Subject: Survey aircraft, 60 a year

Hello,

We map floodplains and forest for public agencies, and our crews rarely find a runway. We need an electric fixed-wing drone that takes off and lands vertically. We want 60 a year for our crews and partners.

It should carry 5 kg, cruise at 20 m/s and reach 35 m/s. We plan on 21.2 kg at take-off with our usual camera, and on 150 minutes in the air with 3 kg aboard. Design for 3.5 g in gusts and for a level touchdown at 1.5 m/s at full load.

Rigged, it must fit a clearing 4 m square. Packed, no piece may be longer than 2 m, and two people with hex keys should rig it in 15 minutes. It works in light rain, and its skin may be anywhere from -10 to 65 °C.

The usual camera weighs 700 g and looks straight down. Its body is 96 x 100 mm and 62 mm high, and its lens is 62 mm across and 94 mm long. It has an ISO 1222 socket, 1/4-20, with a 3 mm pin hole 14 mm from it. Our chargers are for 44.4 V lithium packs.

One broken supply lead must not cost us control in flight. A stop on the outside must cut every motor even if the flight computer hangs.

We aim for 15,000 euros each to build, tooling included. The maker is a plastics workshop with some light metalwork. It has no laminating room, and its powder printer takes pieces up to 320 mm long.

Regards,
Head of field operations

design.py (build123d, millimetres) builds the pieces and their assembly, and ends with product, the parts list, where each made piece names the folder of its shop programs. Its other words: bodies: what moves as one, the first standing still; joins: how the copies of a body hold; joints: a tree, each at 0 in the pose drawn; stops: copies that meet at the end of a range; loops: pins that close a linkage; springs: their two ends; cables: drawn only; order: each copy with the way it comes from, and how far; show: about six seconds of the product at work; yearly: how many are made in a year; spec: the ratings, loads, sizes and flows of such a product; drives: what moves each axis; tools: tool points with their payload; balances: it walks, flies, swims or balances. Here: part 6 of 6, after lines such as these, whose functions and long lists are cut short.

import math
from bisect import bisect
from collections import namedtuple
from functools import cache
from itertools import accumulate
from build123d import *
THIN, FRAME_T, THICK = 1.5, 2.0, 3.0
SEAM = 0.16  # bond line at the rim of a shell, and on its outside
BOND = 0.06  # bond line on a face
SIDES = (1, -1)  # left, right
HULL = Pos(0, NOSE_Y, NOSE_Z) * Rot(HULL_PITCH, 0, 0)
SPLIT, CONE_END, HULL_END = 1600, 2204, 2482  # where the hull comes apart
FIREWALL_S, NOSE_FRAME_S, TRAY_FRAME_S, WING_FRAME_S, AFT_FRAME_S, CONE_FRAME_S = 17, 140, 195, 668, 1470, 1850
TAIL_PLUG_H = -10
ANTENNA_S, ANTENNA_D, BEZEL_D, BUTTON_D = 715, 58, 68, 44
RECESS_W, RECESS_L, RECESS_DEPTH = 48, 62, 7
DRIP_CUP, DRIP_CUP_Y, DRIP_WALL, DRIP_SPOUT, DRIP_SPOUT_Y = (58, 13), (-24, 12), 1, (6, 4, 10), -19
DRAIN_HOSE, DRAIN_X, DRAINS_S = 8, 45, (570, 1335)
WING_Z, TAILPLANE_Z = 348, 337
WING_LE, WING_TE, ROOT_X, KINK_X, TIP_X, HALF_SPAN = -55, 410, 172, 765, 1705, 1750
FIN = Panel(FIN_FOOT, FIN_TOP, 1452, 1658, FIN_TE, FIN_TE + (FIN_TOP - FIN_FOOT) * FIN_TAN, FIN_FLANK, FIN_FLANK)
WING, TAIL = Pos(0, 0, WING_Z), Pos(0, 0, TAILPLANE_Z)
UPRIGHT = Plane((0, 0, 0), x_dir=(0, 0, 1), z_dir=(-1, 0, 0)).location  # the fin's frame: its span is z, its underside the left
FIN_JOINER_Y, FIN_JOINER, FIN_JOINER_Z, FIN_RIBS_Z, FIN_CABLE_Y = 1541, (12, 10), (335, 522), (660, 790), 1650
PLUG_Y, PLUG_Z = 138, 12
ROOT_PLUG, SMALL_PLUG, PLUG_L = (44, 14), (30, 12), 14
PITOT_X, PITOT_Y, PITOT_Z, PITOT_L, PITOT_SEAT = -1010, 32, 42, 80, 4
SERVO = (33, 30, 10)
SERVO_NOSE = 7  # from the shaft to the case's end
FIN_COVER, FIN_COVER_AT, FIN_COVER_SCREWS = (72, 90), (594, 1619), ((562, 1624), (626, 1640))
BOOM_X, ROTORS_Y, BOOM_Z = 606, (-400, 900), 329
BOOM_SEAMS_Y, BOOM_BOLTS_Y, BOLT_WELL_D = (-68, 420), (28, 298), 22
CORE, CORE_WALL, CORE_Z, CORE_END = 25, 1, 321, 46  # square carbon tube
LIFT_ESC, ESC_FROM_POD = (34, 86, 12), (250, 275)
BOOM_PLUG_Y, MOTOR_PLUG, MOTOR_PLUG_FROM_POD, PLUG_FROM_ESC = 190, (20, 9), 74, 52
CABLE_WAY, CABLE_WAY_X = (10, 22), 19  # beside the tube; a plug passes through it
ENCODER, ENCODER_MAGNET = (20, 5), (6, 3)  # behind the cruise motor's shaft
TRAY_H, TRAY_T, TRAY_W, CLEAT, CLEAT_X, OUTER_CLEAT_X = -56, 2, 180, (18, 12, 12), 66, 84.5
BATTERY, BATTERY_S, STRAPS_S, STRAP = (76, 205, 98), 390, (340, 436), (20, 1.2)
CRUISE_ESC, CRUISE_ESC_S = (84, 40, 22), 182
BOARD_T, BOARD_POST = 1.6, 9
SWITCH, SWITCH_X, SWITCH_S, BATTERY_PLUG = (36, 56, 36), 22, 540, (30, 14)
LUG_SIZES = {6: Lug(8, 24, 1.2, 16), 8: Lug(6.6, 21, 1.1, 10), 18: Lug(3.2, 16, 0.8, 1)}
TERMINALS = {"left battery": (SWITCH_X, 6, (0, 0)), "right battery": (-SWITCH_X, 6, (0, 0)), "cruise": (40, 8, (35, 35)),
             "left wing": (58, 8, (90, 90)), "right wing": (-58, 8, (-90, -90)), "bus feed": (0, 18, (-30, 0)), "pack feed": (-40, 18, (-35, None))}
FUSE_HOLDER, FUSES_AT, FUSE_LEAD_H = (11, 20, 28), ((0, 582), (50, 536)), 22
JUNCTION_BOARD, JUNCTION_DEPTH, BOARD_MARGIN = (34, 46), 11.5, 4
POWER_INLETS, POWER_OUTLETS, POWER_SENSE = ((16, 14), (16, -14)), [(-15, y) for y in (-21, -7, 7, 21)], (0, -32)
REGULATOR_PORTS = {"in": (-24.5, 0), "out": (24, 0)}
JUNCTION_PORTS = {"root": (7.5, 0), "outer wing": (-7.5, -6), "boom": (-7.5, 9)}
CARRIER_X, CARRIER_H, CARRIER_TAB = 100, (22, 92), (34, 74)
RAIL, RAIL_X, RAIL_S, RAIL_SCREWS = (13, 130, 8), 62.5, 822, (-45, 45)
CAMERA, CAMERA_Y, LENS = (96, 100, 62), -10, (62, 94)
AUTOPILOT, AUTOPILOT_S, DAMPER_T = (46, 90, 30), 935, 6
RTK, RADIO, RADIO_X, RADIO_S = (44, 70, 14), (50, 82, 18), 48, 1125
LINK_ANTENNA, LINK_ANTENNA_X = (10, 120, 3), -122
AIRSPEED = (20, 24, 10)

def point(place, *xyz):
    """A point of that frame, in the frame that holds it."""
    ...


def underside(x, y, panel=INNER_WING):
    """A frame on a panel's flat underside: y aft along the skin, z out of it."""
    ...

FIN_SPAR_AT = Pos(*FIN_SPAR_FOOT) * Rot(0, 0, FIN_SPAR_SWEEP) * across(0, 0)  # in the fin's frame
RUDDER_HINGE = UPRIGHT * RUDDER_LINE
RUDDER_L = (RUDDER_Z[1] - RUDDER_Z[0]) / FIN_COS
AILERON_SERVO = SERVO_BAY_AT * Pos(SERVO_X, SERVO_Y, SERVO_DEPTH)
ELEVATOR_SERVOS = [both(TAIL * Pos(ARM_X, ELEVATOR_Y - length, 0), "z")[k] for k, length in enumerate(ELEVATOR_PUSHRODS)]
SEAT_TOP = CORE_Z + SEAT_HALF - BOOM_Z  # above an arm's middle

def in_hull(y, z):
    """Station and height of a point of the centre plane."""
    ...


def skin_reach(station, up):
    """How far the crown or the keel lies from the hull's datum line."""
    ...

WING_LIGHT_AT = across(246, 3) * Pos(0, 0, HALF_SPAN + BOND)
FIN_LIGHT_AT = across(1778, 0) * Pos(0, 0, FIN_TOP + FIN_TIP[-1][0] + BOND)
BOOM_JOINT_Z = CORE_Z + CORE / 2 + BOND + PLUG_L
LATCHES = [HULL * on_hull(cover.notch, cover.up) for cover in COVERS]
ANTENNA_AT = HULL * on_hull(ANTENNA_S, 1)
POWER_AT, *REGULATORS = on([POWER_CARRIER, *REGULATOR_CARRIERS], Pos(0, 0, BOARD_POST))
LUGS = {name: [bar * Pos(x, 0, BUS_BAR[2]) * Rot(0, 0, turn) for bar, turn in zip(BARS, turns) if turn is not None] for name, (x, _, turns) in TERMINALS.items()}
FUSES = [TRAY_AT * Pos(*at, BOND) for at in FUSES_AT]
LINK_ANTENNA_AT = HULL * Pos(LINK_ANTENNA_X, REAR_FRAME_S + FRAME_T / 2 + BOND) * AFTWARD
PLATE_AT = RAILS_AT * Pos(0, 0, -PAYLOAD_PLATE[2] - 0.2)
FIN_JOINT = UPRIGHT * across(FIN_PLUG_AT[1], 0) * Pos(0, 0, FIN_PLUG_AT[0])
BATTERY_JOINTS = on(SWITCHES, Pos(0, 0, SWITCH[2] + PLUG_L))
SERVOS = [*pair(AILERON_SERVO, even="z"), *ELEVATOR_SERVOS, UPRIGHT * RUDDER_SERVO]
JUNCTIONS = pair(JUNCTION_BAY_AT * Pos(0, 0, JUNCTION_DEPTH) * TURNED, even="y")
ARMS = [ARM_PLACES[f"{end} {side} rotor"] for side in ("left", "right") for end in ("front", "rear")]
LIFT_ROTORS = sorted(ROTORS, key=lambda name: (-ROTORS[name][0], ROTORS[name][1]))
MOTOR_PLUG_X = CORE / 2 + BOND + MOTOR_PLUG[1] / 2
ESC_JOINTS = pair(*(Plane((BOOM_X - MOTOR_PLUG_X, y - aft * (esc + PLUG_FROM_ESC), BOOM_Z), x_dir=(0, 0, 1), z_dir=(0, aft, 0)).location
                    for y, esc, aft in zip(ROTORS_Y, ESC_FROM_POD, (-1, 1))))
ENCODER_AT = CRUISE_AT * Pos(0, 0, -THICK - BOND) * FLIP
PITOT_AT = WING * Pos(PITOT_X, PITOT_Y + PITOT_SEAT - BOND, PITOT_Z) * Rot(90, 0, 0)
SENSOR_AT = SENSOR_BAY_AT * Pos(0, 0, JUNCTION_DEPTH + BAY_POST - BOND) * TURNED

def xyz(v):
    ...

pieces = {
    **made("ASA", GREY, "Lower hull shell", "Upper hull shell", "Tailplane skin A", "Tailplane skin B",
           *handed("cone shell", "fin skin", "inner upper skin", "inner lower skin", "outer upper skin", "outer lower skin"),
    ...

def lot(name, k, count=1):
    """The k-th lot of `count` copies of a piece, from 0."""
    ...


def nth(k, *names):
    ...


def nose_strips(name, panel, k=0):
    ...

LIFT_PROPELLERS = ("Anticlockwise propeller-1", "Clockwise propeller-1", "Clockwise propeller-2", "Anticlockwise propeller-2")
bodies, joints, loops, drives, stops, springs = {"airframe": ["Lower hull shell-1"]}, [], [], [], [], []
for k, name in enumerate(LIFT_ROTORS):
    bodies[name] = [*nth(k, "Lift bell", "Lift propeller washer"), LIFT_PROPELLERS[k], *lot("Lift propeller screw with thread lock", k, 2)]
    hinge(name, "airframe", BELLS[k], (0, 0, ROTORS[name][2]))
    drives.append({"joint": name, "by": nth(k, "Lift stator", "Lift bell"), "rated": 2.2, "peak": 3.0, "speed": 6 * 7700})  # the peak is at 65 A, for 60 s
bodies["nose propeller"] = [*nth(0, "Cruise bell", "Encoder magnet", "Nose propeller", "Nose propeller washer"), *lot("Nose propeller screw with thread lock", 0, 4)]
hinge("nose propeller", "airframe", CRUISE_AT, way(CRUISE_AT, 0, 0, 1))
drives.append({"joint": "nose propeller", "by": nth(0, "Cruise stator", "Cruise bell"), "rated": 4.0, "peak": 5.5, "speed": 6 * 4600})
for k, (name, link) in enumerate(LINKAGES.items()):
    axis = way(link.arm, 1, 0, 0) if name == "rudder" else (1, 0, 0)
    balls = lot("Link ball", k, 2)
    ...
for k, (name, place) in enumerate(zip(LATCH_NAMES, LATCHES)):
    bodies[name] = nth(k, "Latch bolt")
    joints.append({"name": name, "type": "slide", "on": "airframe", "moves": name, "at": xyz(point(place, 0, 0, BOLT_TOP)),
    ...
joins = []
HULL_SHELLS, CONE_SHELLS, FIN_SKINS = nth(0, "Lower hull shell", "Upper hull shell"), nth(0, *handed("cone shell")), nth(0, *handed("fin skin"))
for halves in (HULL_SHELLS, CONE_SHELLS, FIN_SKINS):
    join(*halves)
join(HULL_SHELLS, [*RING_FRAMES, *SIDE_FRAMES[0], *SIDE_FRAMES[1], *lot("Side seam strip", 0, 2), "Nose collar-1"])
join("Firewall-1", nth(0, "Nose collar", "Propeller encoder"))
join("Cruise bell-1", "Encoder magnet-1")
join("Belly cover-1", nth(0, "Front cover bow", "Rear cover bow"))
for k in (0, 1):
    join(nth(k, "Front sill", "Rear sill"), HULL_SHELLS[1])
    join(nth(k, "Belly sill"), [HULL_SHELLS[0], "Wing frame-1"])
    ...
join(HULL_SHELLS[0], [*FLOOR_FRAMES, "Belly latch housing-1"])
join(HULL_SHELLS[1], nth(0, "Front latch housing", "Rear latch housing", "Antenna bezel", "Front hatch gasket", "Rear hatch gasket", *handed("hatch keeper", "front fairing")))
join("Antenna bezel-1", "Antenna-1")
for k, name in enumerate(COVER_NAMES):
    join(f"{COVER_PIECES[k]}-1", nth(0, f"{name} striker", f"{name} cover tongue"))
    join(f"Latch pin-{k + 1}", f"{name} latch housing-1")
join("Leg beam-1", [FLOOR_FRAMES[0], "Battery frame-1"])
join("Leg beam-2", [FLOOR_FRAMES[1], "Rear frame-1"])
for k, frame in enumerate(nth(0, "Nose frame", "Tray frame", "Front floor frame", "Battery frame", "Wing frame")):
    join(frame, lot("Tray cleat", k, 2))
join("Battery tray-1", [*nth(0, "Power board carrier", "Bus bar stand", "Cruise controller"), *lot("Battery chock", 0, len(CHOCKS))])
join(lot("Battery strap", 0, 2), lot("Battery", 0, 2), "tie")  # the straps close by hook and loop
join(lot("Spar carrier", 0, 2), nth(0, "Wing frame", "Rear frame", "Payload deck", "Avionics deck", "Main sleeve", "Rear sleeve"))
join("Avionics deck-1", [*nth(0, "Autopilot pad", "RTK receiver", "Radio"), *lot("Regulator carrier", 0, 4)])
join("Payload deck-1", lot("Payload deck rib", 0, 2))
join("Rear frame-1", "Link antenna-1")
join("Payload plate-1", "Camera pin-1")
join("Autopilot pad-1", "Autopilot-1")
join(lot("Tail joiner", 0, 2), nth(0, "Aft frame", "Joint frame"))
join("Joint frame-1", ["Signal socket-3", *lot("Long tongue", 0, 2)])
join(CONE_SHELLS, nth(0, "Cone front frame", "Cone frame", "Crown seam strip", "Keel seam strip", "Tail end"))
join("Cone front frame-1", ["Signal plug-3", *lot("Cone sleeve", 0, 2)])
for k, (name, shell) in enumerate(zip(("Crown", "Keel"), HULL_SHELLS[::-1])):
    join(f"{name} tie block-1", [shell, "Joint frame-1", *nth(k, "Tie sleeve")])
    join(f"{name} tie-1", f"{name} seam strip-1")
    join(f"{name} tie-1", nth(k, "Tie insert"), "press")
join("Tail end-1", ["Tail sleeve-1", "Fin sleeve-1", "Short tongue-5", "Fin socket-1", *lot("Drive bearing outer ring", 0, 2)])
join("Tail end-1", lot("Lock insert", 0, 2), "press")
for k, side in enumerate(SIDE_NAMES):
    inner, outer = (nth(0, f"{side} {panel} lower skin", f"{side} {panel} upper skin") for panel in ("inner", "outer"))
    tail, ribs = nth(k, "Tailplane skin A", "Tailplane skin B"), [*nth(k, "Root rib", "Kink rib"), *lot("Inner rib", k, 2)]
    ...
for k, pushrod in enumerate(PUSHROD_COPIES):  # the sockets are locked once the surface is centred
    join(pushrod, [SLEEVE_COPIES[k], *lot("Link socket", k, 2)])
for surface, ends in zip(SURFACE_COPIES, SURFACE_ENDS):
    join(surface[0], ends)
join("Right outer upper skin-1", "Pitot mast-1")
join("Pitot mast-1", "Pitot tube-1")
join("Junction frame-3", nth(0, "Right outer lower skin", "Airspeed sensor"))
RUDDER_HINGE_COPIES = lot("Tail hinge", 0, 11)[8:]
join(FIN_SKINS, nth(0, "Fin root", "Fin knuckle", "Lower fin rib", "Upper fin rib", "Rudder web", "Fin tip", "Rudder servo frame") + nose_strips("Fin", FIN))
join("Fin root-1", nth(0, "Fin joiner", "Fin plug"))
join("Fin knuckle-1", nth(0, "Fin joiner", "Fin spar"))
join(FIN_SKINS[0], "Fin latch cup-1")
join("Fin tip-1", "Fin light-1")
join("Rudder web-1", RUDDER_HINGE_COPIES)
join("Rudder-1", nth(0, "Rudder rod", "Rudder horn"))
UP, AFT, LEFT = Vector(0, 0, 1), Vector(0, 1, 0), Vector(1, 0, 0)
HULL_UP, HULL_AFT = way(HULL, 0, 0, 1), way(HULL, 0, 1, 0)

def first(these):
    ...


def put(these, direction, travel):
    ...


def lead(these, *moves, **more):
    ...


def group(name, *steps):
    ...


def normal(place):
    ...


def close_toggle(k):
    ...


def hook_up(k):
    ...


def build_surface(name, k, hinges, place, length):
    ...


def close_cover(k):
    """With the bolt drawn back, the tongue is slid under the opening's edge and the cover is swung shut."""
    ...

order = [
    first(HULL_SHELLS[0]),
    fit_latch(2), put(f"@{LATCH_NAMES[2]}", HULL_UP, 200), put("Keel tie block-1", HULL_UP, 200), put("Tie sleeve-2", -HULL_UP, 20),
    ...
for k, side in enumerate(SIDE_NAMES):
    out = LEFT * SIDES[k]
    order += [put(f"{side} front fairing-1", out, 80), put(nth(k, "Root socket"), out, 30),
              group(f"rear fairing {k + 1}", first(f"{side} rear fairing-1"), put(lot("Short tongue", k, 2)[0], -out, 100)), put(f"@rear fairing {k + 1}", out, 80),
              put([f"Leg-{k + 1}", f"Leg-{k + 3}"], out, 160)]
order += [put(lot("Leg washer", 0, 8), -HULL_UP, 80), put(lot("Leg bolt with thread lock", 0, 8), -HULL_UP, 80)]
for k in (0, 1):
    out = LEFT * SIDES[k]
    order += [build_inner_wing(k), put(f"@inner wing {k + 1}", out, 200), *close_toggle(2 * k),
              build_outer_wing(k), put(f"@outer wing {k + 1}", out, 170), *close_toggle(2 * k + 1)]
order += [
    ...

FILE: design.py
    group("fin", first(FIN_SKINS[1]),
          group("fin frame", first("Fin joiner-1"), put("Fin root-1", -UP, 90), put("Fin plug-1", -UP, 30), put("Fin knuckle-1", UP, 60),
                *(put(nth(0, name), normal(UPRIGHT * FIN_SPAR_AT), 200) for name in ("Fin spar", "Lower fin rib", "Upper fin rib"))),
          put(nose_strips("Fin", FIN), LEFT, 40), put("@fin frame", LEFT, 40), put(nth(0, "Fin tip", "Rudder servo frame"), LEFT, 40), put("Rudder web-1", LEFT, 40),
          put(nth(4, "Servo", "Servo arm"), LEFT, 50), put(lot("Servo screw", 4, 2), LEFT, 30),
          group("fin skin", first(FIN_SKINS[0]), put("Fin latch cup-1", -LEFT, 30)), put("@fin skin", LEFT, 40),
          put("Rudder servo cover-1", LEFT, 20), put(lot("Fin cover screw", 0, 2), normal(UPRIGHT * underside(*FIN_COVER_AT, FIN)), 20),
          put("Fin light-1", UP, 20), *build_surface("rudder", 4, RUDDER_HINGE_COPIES, RUDDER_HINGE, RUDDER_L), *hook_up(4)),
    put("@fin", UP, 120), *close_toggle(4),
    group("payload", first("Payload plate-1"), put(nth(0, "Camera pin", "Camera washer"), HULL_UP, 20), put("Camera-1", -HULL_UP, 30), put("Camera screw with thread lock-1", HULL_UP, 30)),
    lead("@payload", 143 * HULL_AFT, -250 * HULL_UP), put("Index plunger-1", -HULL_UP, 220),
    put(lot("Battery", 0, 2), HULL_UP, 300), {"put": lot("Battery strap", 0, 2), "in_place": "tied"},
    put(lot("Battery plug", 0, 2), HULL_UP, 250),
    *close_cover(0), *close_cover(1), *close_cover(2),
    put(LIFT_PROPELLERS, UP, 40), put(lot("Lift propeller washer", 0, 4), UP, 30), put(lot("Lift propeller screw with thread lock", 0, 8), UP, 40),
    put("Nose propeller-1", -HULL_AFT, 40), put("Nose propeller washer-1", -HULL_AFT, 30), put(lot("Nose propeller screw with thread lock", 0, 4), -HULL_AFT, 40),
]

# ---------------------------------------------------------------- cables
# Rails
#   44.4 V: two 12S packs, each with its own protection; 1.5 kWh, about 115 minutes on the wing. The hover draws 85 A, and 110 A with the
#     full payload; a transition 170 A; all five motors at their peak 330 A. Each pack has 6 AWG leads, a 180 A anti-spark plug and a 200 A
#     solid-state switch, which pre-charges the bus, closes only within 0.5 V of the other pack, trips on a short and measures the current.
#     A closed switch conducts both ways, so the packs take the braking energy: 900 J from all five rotors, at 40 A at most, which lifts
#     full packs from 50.4 to 50.9 V. With the switches open the controllers stop braking at 53 V and the rotors coast.
#     Two copper bus bars of 48 mm2 feed, through 8 AWG, the cruise controller (70 A) and each wing (130 A). A wing's leads run from its
#     150 A root plug to the 150 A boom socket, and 12 AWG from the boom plug to each lift controller (65 A). No board carries motor current
#   44.4 V for the controls, 3.6 A: two feeds of 18 AWG, each with a 7.5 A fuse at its source, its own return and its own plug on the power board.
#     One comes from the plus bar, the other from the left switch's auxiliary outlet, which stays on if the bus trips or the drives are stopped.
#     Each regulator draws from both through two diodes of its own, so no single short or open contact takes more than one regulator
#   8 V: four regulator boards of 5 A, each behind its own 2 A fuse on the power board. Their inlets are JST VH and their outlets XT30,
#     so that no 8 V lead fits a 44.4 V socket. Each feeds its own inlet of the autopilot:
#       1 autopilot, receiver, radio and antenna, 1.3 A
#       2 left aileron and left elevator servos and left light, 4.2 A with both servos stalled
#       3 right aileron and right elevator servos, right light and airspeed sensor, 4.2 A
#       4 rudder servo, fin light, camera and the autopilot's second supply, 3.3 A
# Loads
#   Lift motors: three 14 AWG leads and a plug behind the arm's lower shell; cruise motor: three 12 AWG leads. The controllers brake them electrically
#   Encoder of the cruise motor: a lead to its controller, which parks the propeller level, for upright it would strike the ground.
#     The autopilot releases that motor only in the air
#   Lift controllers: throttle from the autopilot through the nine-core wing cable, the junction board, the boom plug and each one's own plug
#   Cruise controller: its own throttle lead from the autopilot
#   Aileron servos (with their encoders), wing lights and airspeed sensor: wing cable, junction board, kink plug
#   Elevator servos (with their encoders): nine-core tail cable and tail plug; rudder servo and fin light: the same, then the fin plug
#   Voltage of both feeds: dividers on the power board, to two inputs of the autopilot; pack currents: a lead from each switch
#   Radio: coaxial lead to the link antenna, inside the plastic hull
#   Stop: the button in the antenna's top is wired straight to both battery switches, which cut all five motors without the autopilot;
#     the controls stay alive until the left pack is unplugged; the remote has a motor cut
# Leads end in keyed plugs at boards and units, where only the lead is drawn
PLUS, MINUS, SLEEVED, SIGNAL = "red rubber", "black rubber", "black rubber", "grey rubber"
AWG = {6: 7.3, 8: 6, 12: 4.5, 14: 3.4, 18: 2.2}  # over the insulation
CORE_D, SERVO_LEAD, LIGHT_LEAD = 1.2, (MINUS, PLUS, "orange rubber"), (MINUS, PLUS)
cables = []


def cable(d, finish, *corners, side=1):
    """A cable along straight runs with round bends; side -1 mirrors it to the right."""
    spots = [Vector(side * x, y, z) for x, y, z in corners]
    runs = [(b - a).normalized() for a, b in zip(spots, spots[1:])]
    through = [(spots[0], runs[0])]
    for corner, into, out in zip(spots[1:], runs, runs[1:]):
        reach = max(3.5 * d * math.tan(math.radians(into.get_angle(out)) / 2), d)
        through += [(corner - into * reach, into), (corner + out * reach, out)]
    through.append((spots[-1], runs[-1]))
    cables.append({"d": d, "finish": finish, "through": [["airframe", xyz(at), xyz(heading)] for at, heading in through]})


def cores(colours, apart, *corners, side=1):
    """Thin wires side by side, along one route."""
    for k, colour in enumerate(colours):
        cable(CORE_D, colour, *(Vector(*corner) + apart * CORE_D * (k - (len(colours) - 1) / 2) for corner in corners), side=side)


def within(frame, *corners):
    return [point(frame, *corner) for corner in corners]


def hull_cable(d, finish, *corners, side=1):
    cable(d, finish, *within(HULL, *corners), side=side)


def in_frame(frame, place, *xyz):
    return point(frame.inverse() * place, *xyz)


def from_lug(name, pole, run):
    """The end of a lug's barrel, and a point that far on, in the hull's frame."""
    size = LUG_SIZES[TERMINALS[name][1]]
    return [in_frame(HULL, LUGS[name][pole], 0, -size.length - on_, size.d / 2 + 0.1) for on_ in (0, run)]


def from_fuse(k, end, run=0):
    """Where a lead leaves a fuse holder's front (-1) or back (1), or that far on."""
    return in_frame(HULL, FUSES[k], 0, end * (FUSE_HOLDER[1] / 2 + run), FUSE_LEAD_H)


def on_board(board, x, y):
    return in_frame(HULL, board, x, y, BOARD_T)


def above(spot, h):
    return spot.X, spot.Y, h


DECK_H = CARRIER_H[1] + BOND + THIN
PILOT_H, PILOT_TOP = DECK_H + DAMPER_T + 14, DECK_H + DAMPER_T + 2 * BOND + AUTOPILOT[2]
PILOT_FRONT, PILOT_BACK = AUTOPILOT_S - AUTOPILOT[1] / 2, AUTOPILOT_S + AUTOPILOT[1] / 2
PLUG_S, PLUG_H = in_hull(PLUG_Y, WING_Z + PLUG_Z)
SOCKET_X, ESC_H, ESC_FRONT, SWITCH_TOP = ROOT_X - SEAM / 2 - PLUG_L, TRAY_H + 12, CRUISE_ESC_S - CRUISE_ESC[1] / 2, TRAY_H + BOND + SWITCH[2]
POLES = ((0, -1, MINUS), (1, 1, PLUS))

for pole, sign, colour in POLES:
    for name, joint in zip(("left battery", "right battery"), BATTERY_JOINTS):
        plug, lug = in_frame(HULL, joint, 7 * sign, 0, PLUG_L), from_lug(name, pole, 0)[0]
        hull_cable(AWG[6], colour, (plug.X, BATTERY_S + BATTERY[1] / 2, plug.Z + 27), above(plug, plug.Z + 27), plug)
        hull_cable(AWG[6], colour, (lug.X, SWITCH_S + SWITCH[1] / 2, lug.Z), lug)
    hull_cable(AWG[8], colour, *from_lug("cruise", pole, 73), (94, CRUISE_ESC_S, ESC_H + 4 * sign), (CRUISE_ESC[0] / 2, CRUISE_ESC_S, ESC_H + 4 * sign))
    for side in SIDES:
        lug, corner = from_lug("left wing", pole, 43 - 4 * sign)
        end = PLUG_S + 11 * side * sign
        hull_cable(AWG[8], colour, lug, corner, (corner.X, end, corner.Z), (corner.X, end, PLUG_H), (SOCKET_X, end, PLUG_H), side=side)
lug, outlet = from_lug("bus feed", 1, 0)[0], Vector(SWITCH_X + SWITCH[0] / 2, FUSES_AT[1][1] - FUSE_HOLDER[1] / 2 - 9, TRAY_H + BOND + FUSE_LEAD_H)
hull_cable(AWG[18], PLUS, lug, lug - AFT * 8, from_fuse(0, 1, 8), from_fuse(0, 1))
hull_cable(AWG[18], PLUS, outlet, from_fuse(1, -1, 9), from_fuse(1, -1))
for k, (name, (x, y)) in enumerate(zip(("bus feed", "pack feed"), POWER_INLETS)):
    minus, plus = (on_board(POWER_AT, x, y + 3.6 * sign) for sign in (1, -1))
    lug, corner = from_lug(name, 0, 10)
    fuse = from_fuse(k, 2 * k - 1, 9)
    hull_cable(AWG[18], MINUS, lug, corner, above(corner, SWITCH_TOP + 16 + 8 * k), above(minus, SWITCH_TOP + 16 + 8 * k), minus)
    hull_cable(AWG[18], PLUS, from_fuse(k, 2 * k - 1), fuse, above(fuse, SWITCH_TOP + 8 + 12 * k), *[(plus.X - 12, SWITCH_S + 14, SWITCH_TOP + 20)] * k,
               above(plus, SWITCH_TOP + 8 + 12 * k), plus)
for latch, s, route in zip(LATCHES, DRAINS_S, (((108, 70), (108, -80), (DRAIN_X, -100)), ((DRAIN_X, 20),))):  # drain hoses, sealed in the belly
    spout = [in_frame(HULL, latch, 0, DRIP_SPOUT_Y, -RECESS_DEPTH - 2 - DRIP_CUP[1] - run) for run in (DRIP_SPOUT[2], 36)]
    hull_cable(DRAIN_HOSE, "clear", *spout, *((x, s, h) for x, h in route), (DRAIN_X, s, -skin_reach(s, -1) - 2))
for x in (-4.6, 0, 4.6):
    hull_cable(AWG[12], SLEEVED, (3 * x, ESC_FRONT, ESC_H), (x, 70, ESC_H), (x, 24, ESC_H), (x, 11.5, -22))
end = in_frame(HULL, ENCODER_AT, 0, 0, ENCODER[1])
hull_cable(3, SIGNAL, (26, ESC_FRONT, ESC_H), (26, 130, ESC_H), (0, 50, 0), end)
hull_cable(2.5, SIGNAL, (-CRUISE_ESC[0] / 2, CRUISE_ESC_S, ESC_H), (-95, CRUISE_ESC_S, ESC_H), (-95, 500, 0), (-18, 730, PILOT_H), (-18, PILOT_FRONT, PILOT_H))
sense = on_board(POWER_AT, *POWER_SENSE)
hull_cable(2.5, SIGNAL, sense, above(sense, 50), (-13, 730, PILOT_H), (-13, PILOT_FRONT, PILOT_H))
for k, (outlet, board) in enumerate(zip(POWER_OUTLETS, REGULATORS)):
    start, (inlet, out) = on_board(POWER_AT, *outlet), (on_board(board, *REGULATOR_PORTS[name]) for name in ("in", "out"))
    high, pilot = 140 + 15 * (k % 2), Vector(math.copysign(13, out.X), AUTOPILOT_S + 35 * (2 * (k % 2) - 1), PILOT_TOP)
    hull_cable(3.5, SLEEVED, start, above(start, 110 - 12 * k), (inlet.X, 790, high), above(inlet, high), inlet)
    hull_cable(4, SLEEVED, out, above(out, 146), above(pilot, 146), pilot)
hull_cable(5, SIGNAL, (0, PILOT_BACK, PILOT_H), (0, 1270, PILOT_H), (0, 1420, TAIL_PLUG_H), (0, SPLIT - PLUG_L, TAIL_PLUG_H))
hull_cable(4, SIGNAL, (30, RAIL_S + CAMERA_Y + CAMERA[1] / 2, -10), (30, 885, -10), (60, 925, -10), (60, 925, PILOT_H), (AUTOPILOT[0] / 2, 925, PILOT_H))
for x, route in ((-4, [(-4, ANTENNA_S, 135), (-4, 850, PILOT_H + 6), (-4, PILOT_FRONT, PILOT_H + 6)]),
                 (5, [(5, ANTENNA_S, 152), (5, 1000, 152), (58, 1065, DECK_H + 7), (58, RADIO_S - RTK[1] / 2, DECK_H + 7)])):
    cable(4, SIGNAL, point(ANTENNA_AT, x, 0, BOND - 11), *within(HULL, *route))
end = in_frame(HULL, LINK_ANTENNA_AT, 0, 0, LINK_ANTENNA[2])
hull_cable(2.5, SLEEVED, (-RADIO_X, RADIO_S + RADIO[1] / 2, DECK_H + 9), (-RADIO_X, 1275, DECK_H + 9), (end.X, 1275, end.Z), end)

for k, (side, unit) in enumerate(zip(SIDES, (RTK, RADIO))):
    for x, route in ((14, [(14, 690, 100), (14, ANTENNA_S, 165), in_frame(HULL, ANTENNA_AT, 14, 0, BOND - 11)]), (30, [(8, 730, PILOT_H - 6), (8, PILOT_FRONT, PILOT_H - 6)])):
        hull_cable(2.5, SIGNAL, (x, SWITCH_S + 20, SWITCH_TOP), (x, SWITCH_S + 20, 30), *route, side=side)
    hull_cable(4, SIGNAL, (14, PILOT_BACK, PILOT_H), (14, 1005, PILOT_H), (40, 1060, DECK_H + 7), (40, RADIO_S - unit[1] / 2, DECK_H + 7), side=side)
    hull_cable(5, SIGNAL, (AUTOPILOT[0] / 2, 914, PILOT_H - 8), (120, 914, PILOT_H - 8), (120, 914, PLUG_H), (120, PLUG_S, PLUG_H), (SOCKET_X, PLUG_S, PLUG_H), side=side)

    def mouth(name, run=0):
        """Where a lead leaves the side-entry plug of a junction board, or that far on, seen on the left."""
        x, y = JUNCTION_PORTS[name]
        return point(JUNCTIONS[0], math.copysign(JUNCTION_BOARD[0] / 2 + run, x), side * y, BOARD_T + 3)

    plug_z, socket = WING_Z + PLUG_Z, Vector(BOOM_X - ROOT_PLUG[1] / 2, BOOM_PLUG_Y, BOOM_JOINT_Z + PLUG_L - 3.5)
    for _, sign, colour in POLES:
        y = 11 * side * sign
        cable(AWG[8], colour, (ROOT_X + PLUG_L, PLUG_Y + y, plug_z), (480, PLUG_Y + y, plug_z + 2), (565, BOOM_PLUG_Y + y, plug_z + 3), socket + AFT * y, side=side)
    cable(5, SIGNAL, (ROOT_X + PLUG_L, PLUG_Y, plug_z), (330, PLUG_Y, plug_z), (385, PLUG_Y + 2, WING_Z + 4), (462, 164, WING_Z + 3), mouth("root", 16), mouth("root"), side=side)
    cable(4, SIGNAL, mouth("outer wing"), mouth("outer wing", 24), (595, 145, WING_Z + 5), (680, PLUG_Y, plug_z), (KINK_X - PLUG_L, PLUG_Y, plug_z), side=side)
    cable(2.5, SIGNAL, mouth("boom"), mouth("boom", 24), socket - LEFT * 14, socket, side=side)
    for rear, aft in enumerate((-1, 1)):
        esc, top, lane = ROTORS_Y[rear] - aft * ESC_FROM_POD[rear], CORE_Z - CORE / 2 - BOND, BOOM_X - CABLE_WAY_X
        joint = ESC_JOINTS[rear].position
        for d, colour, y, out, z, along in ((AWG[12], MINUS, 3, 22.5, -6, 20), (AWG[12], PLUS, 12, 17.5, -1, 8), (1.5, SIGNAL, 18, 14, 5, 0)):
            leaves = CORE_Z + CORE / 2 + 0.4 + d / 2
            cable(d, colour, (socket.X, BOOM_PLUG_Y + aft * y, leaves), (BOOM_X - out, BOOM_PLUG_Y + aft * 36, leaves), (lane, BOOM_PLUG_Y + aft * 84, BOOM_Z + z),
                  (lane, BOOM_SEAMS_Y[rear], BOOM_Z + z), joint + (0, -aft * PLUG_L, z), side=side)
            cable(d, colour, joint + (0, aft * PLUG_L, z), joint + (0, aft * (PLUG_L + 26 - along), z), (BOOM_X - CORE / 2 - 0.3 - d / 2, esc - aft * (along - 4), top + d / 2), side=side)
        for phase in (-1, 0, 1):
            arm, d, x, z = ARMS[2 * k + rear], AWG[14], MOTOR_PLUG_X, 4 * phase
            start = (x + 3.5 * phase, math.sqrt(22 ** 2 - (x + 3.5 * phase) ** 2), SEAT_TOP + 3.5)
            cable(d, SLEEVED, *within(arm, start, (start[0], 28, start[2]), (x, 50, z), (x, MOTOR_PLUG_FROM_POD - PLUG_L, z)))
            cable(d, SLEEVED, *within(arm, (x, MOTOR_PLUG_FROM_POD + PLUG_L, z), (x, 150, z), (CORE / 2 + 2.2, ESC_FROM_POD[rear] - 24 + 14 * phase, top - BOOM_Z + d / 2)))
    kink = KINK_X + SEAM + PLUG_L
    end = point(AILERON_SERVO, -SERVO[0], 5, 0)
    cores(SERVO_LEAD, UP, (kink, PLUG_Y + 8, plug_z), (1000, 204, plug_z + 4), (1050, 214, plug_z - 2), (1090, end.Y, end.Z), end, side=side)
    light = point(WING * WING_LIGHT_AT)
    cores(LIGHT_LEAD, UP, (kink, PLUG_Y, plug_z), (1040, 203, plug_z + 3), (1260, 222, plug_z), (1490, 210, plug_z - 3), (1660, 181, 355), (1716, 181, 355), (1730, light.Y, light.Z), light, side=side)
end = point(SENSOR_AT, -AIRSPEED[0] / 2, 0, 5)
cable(4, SIGNAL, (-KINK_X - SEAM - PLUG_L, PLUG_Y - 8, WING_Z + PLUG_Z), (-810, PLUG_Y - 6, WING_Z + PLUG_Z), (-860, end.Y, WING_Z + 10), (-900, end.Y, end.Z), end)
for k in (0, 1):  # pitot and static hoses; their lowest bend traps water, which is blown out from the sensor's bay
    end, x, y = point(SENSOR_AT, AIRSPEED[0] / 2, 5 - 10 * k, 5), PITOT_X, PITOT_Y + 16 - 3.5 * k
    cable(2.4, "clear", PITOT_AT.position + UP * (1.25 - 2.5 * k), (x, y, WING_Z + PITOT_Z + 1.25 - 2.5 * k), (x, y, WING_Z - 3 - 2.6 * k), (x, 138, WING_Z - 2 - 2.6 * k),
          (x, 162, WING_Z + 8 - 2.6 * k), (x, end.Y, end.Z), end)

servo, socket = point(SERVOS[4], -SERVO[0], 19, 0), point(FIN_JOINT, 0, 0, -PLUG_L)
for colours, x, route in (
        (SERVO_LEAD, -10, [(-18, 1480, TAILPLANE_Z), (-18, ELEVATOR_SERVOS[0].position.Y - SERVO_NOSE, TAILPLANE_Z)]),
        (SERVO_LEAD, 8, [(22, 1480, TAILPLANE_Z), (22, ELEVATOR_SERVOS[1].position.Y - SERVO_NOSE, TAILPLANE_Z)]),
        (SERVO_LEAD, -5, [(-13, 1480, 360), (-13, 1605, 358), (0, socket.Y - 3, 358), socket - AFT * 3]),
        (LIGHT_LEAD, 0, [(-13, 1480, 355), (-13, 1605, 353), (0, socket.Y + 3, 353), socket + AFT * 3])):
    cores(colours, LEFT, *within(HULL, (x, SPLIT + SEAM + PLUG_L, TAIL_PLUG_H), (x, CONE_FRAME_S + 40, TAIL_PLUG_H)), *route)
plug = point(FIN_JOINT, 0, 0, PLUG_L)
cores(SERVO_LEAD, LEFT, plug - AFT * 3, (0, FIN_CABLE_Y - 8, 490), (0, servo.Y + 1, 545), servo)
cores(LIGHT_LEAD, LEFT, plug + AFT * 3, (0, FIN_CABLE_Y + 2, 490), (0, FIN_CABLE_Y + 4, 520), (0, 1680, FIN_RIBS_Z[0]), (0, 1712, FIN_RIBS_Z[1]), (0, 1755, 835),
      (0, 1755, 864), (0, 1778, 885), point(UPRIGHT * FIN_LIGHT_AT))


def flight(lift, cruise, roll=0, pitch=0, yaw=0):
    """Turns of the lift rotors and of the nose propeller, and the angles of the surfaces."""
    return {**{name: 360 * lift for name in LIFT_ROTORS}, "nose propeller": 360 * cruise, "left aileron": roll, "right aileron": -roll,
            "left elevator": pitch, "right elevator": pitch, "rudder": yaw}


product = {
    "name": "Fixed-wing VTOL drone",
    "yearly": 60,
    "balances": True,
    "pieces": pieces, "bodies": bodies, "joins": joins, "joints": joints, "loops": loops, "stops": stops, "springs": springs,
    "drives": drives, "cables": cables, "order": order,
    "tools": [{"on": "Payload plate-1", "at": xyz(point(PLATE_AT, 0, CAMERA_Y, -CAMERA[2])), "payload_kg": 5}],  # the camera counts toward it
    "show": [{"light": True, "seconds": 0.3},
             {"move": flight(4, 0), "seconds": 1.6, "steady": True},
             {"move": flight(7, 3, pitch=15), "seconds": 1.2, "steady": True},
             {"move": flight(8, 6, 22, 24, 24), "seconds": 1, "steady": True},
             {"move": flight(8, 10, -22, -24, -24), "seconds": 1.3, "steady": True},
             {"move": flight(8, 12), "seconds": 0.8, "steady": True}],
    "spec": {"grams": 21200, "size": [2 * HALF_SPAN, None, None], "volts": 44.4},
}
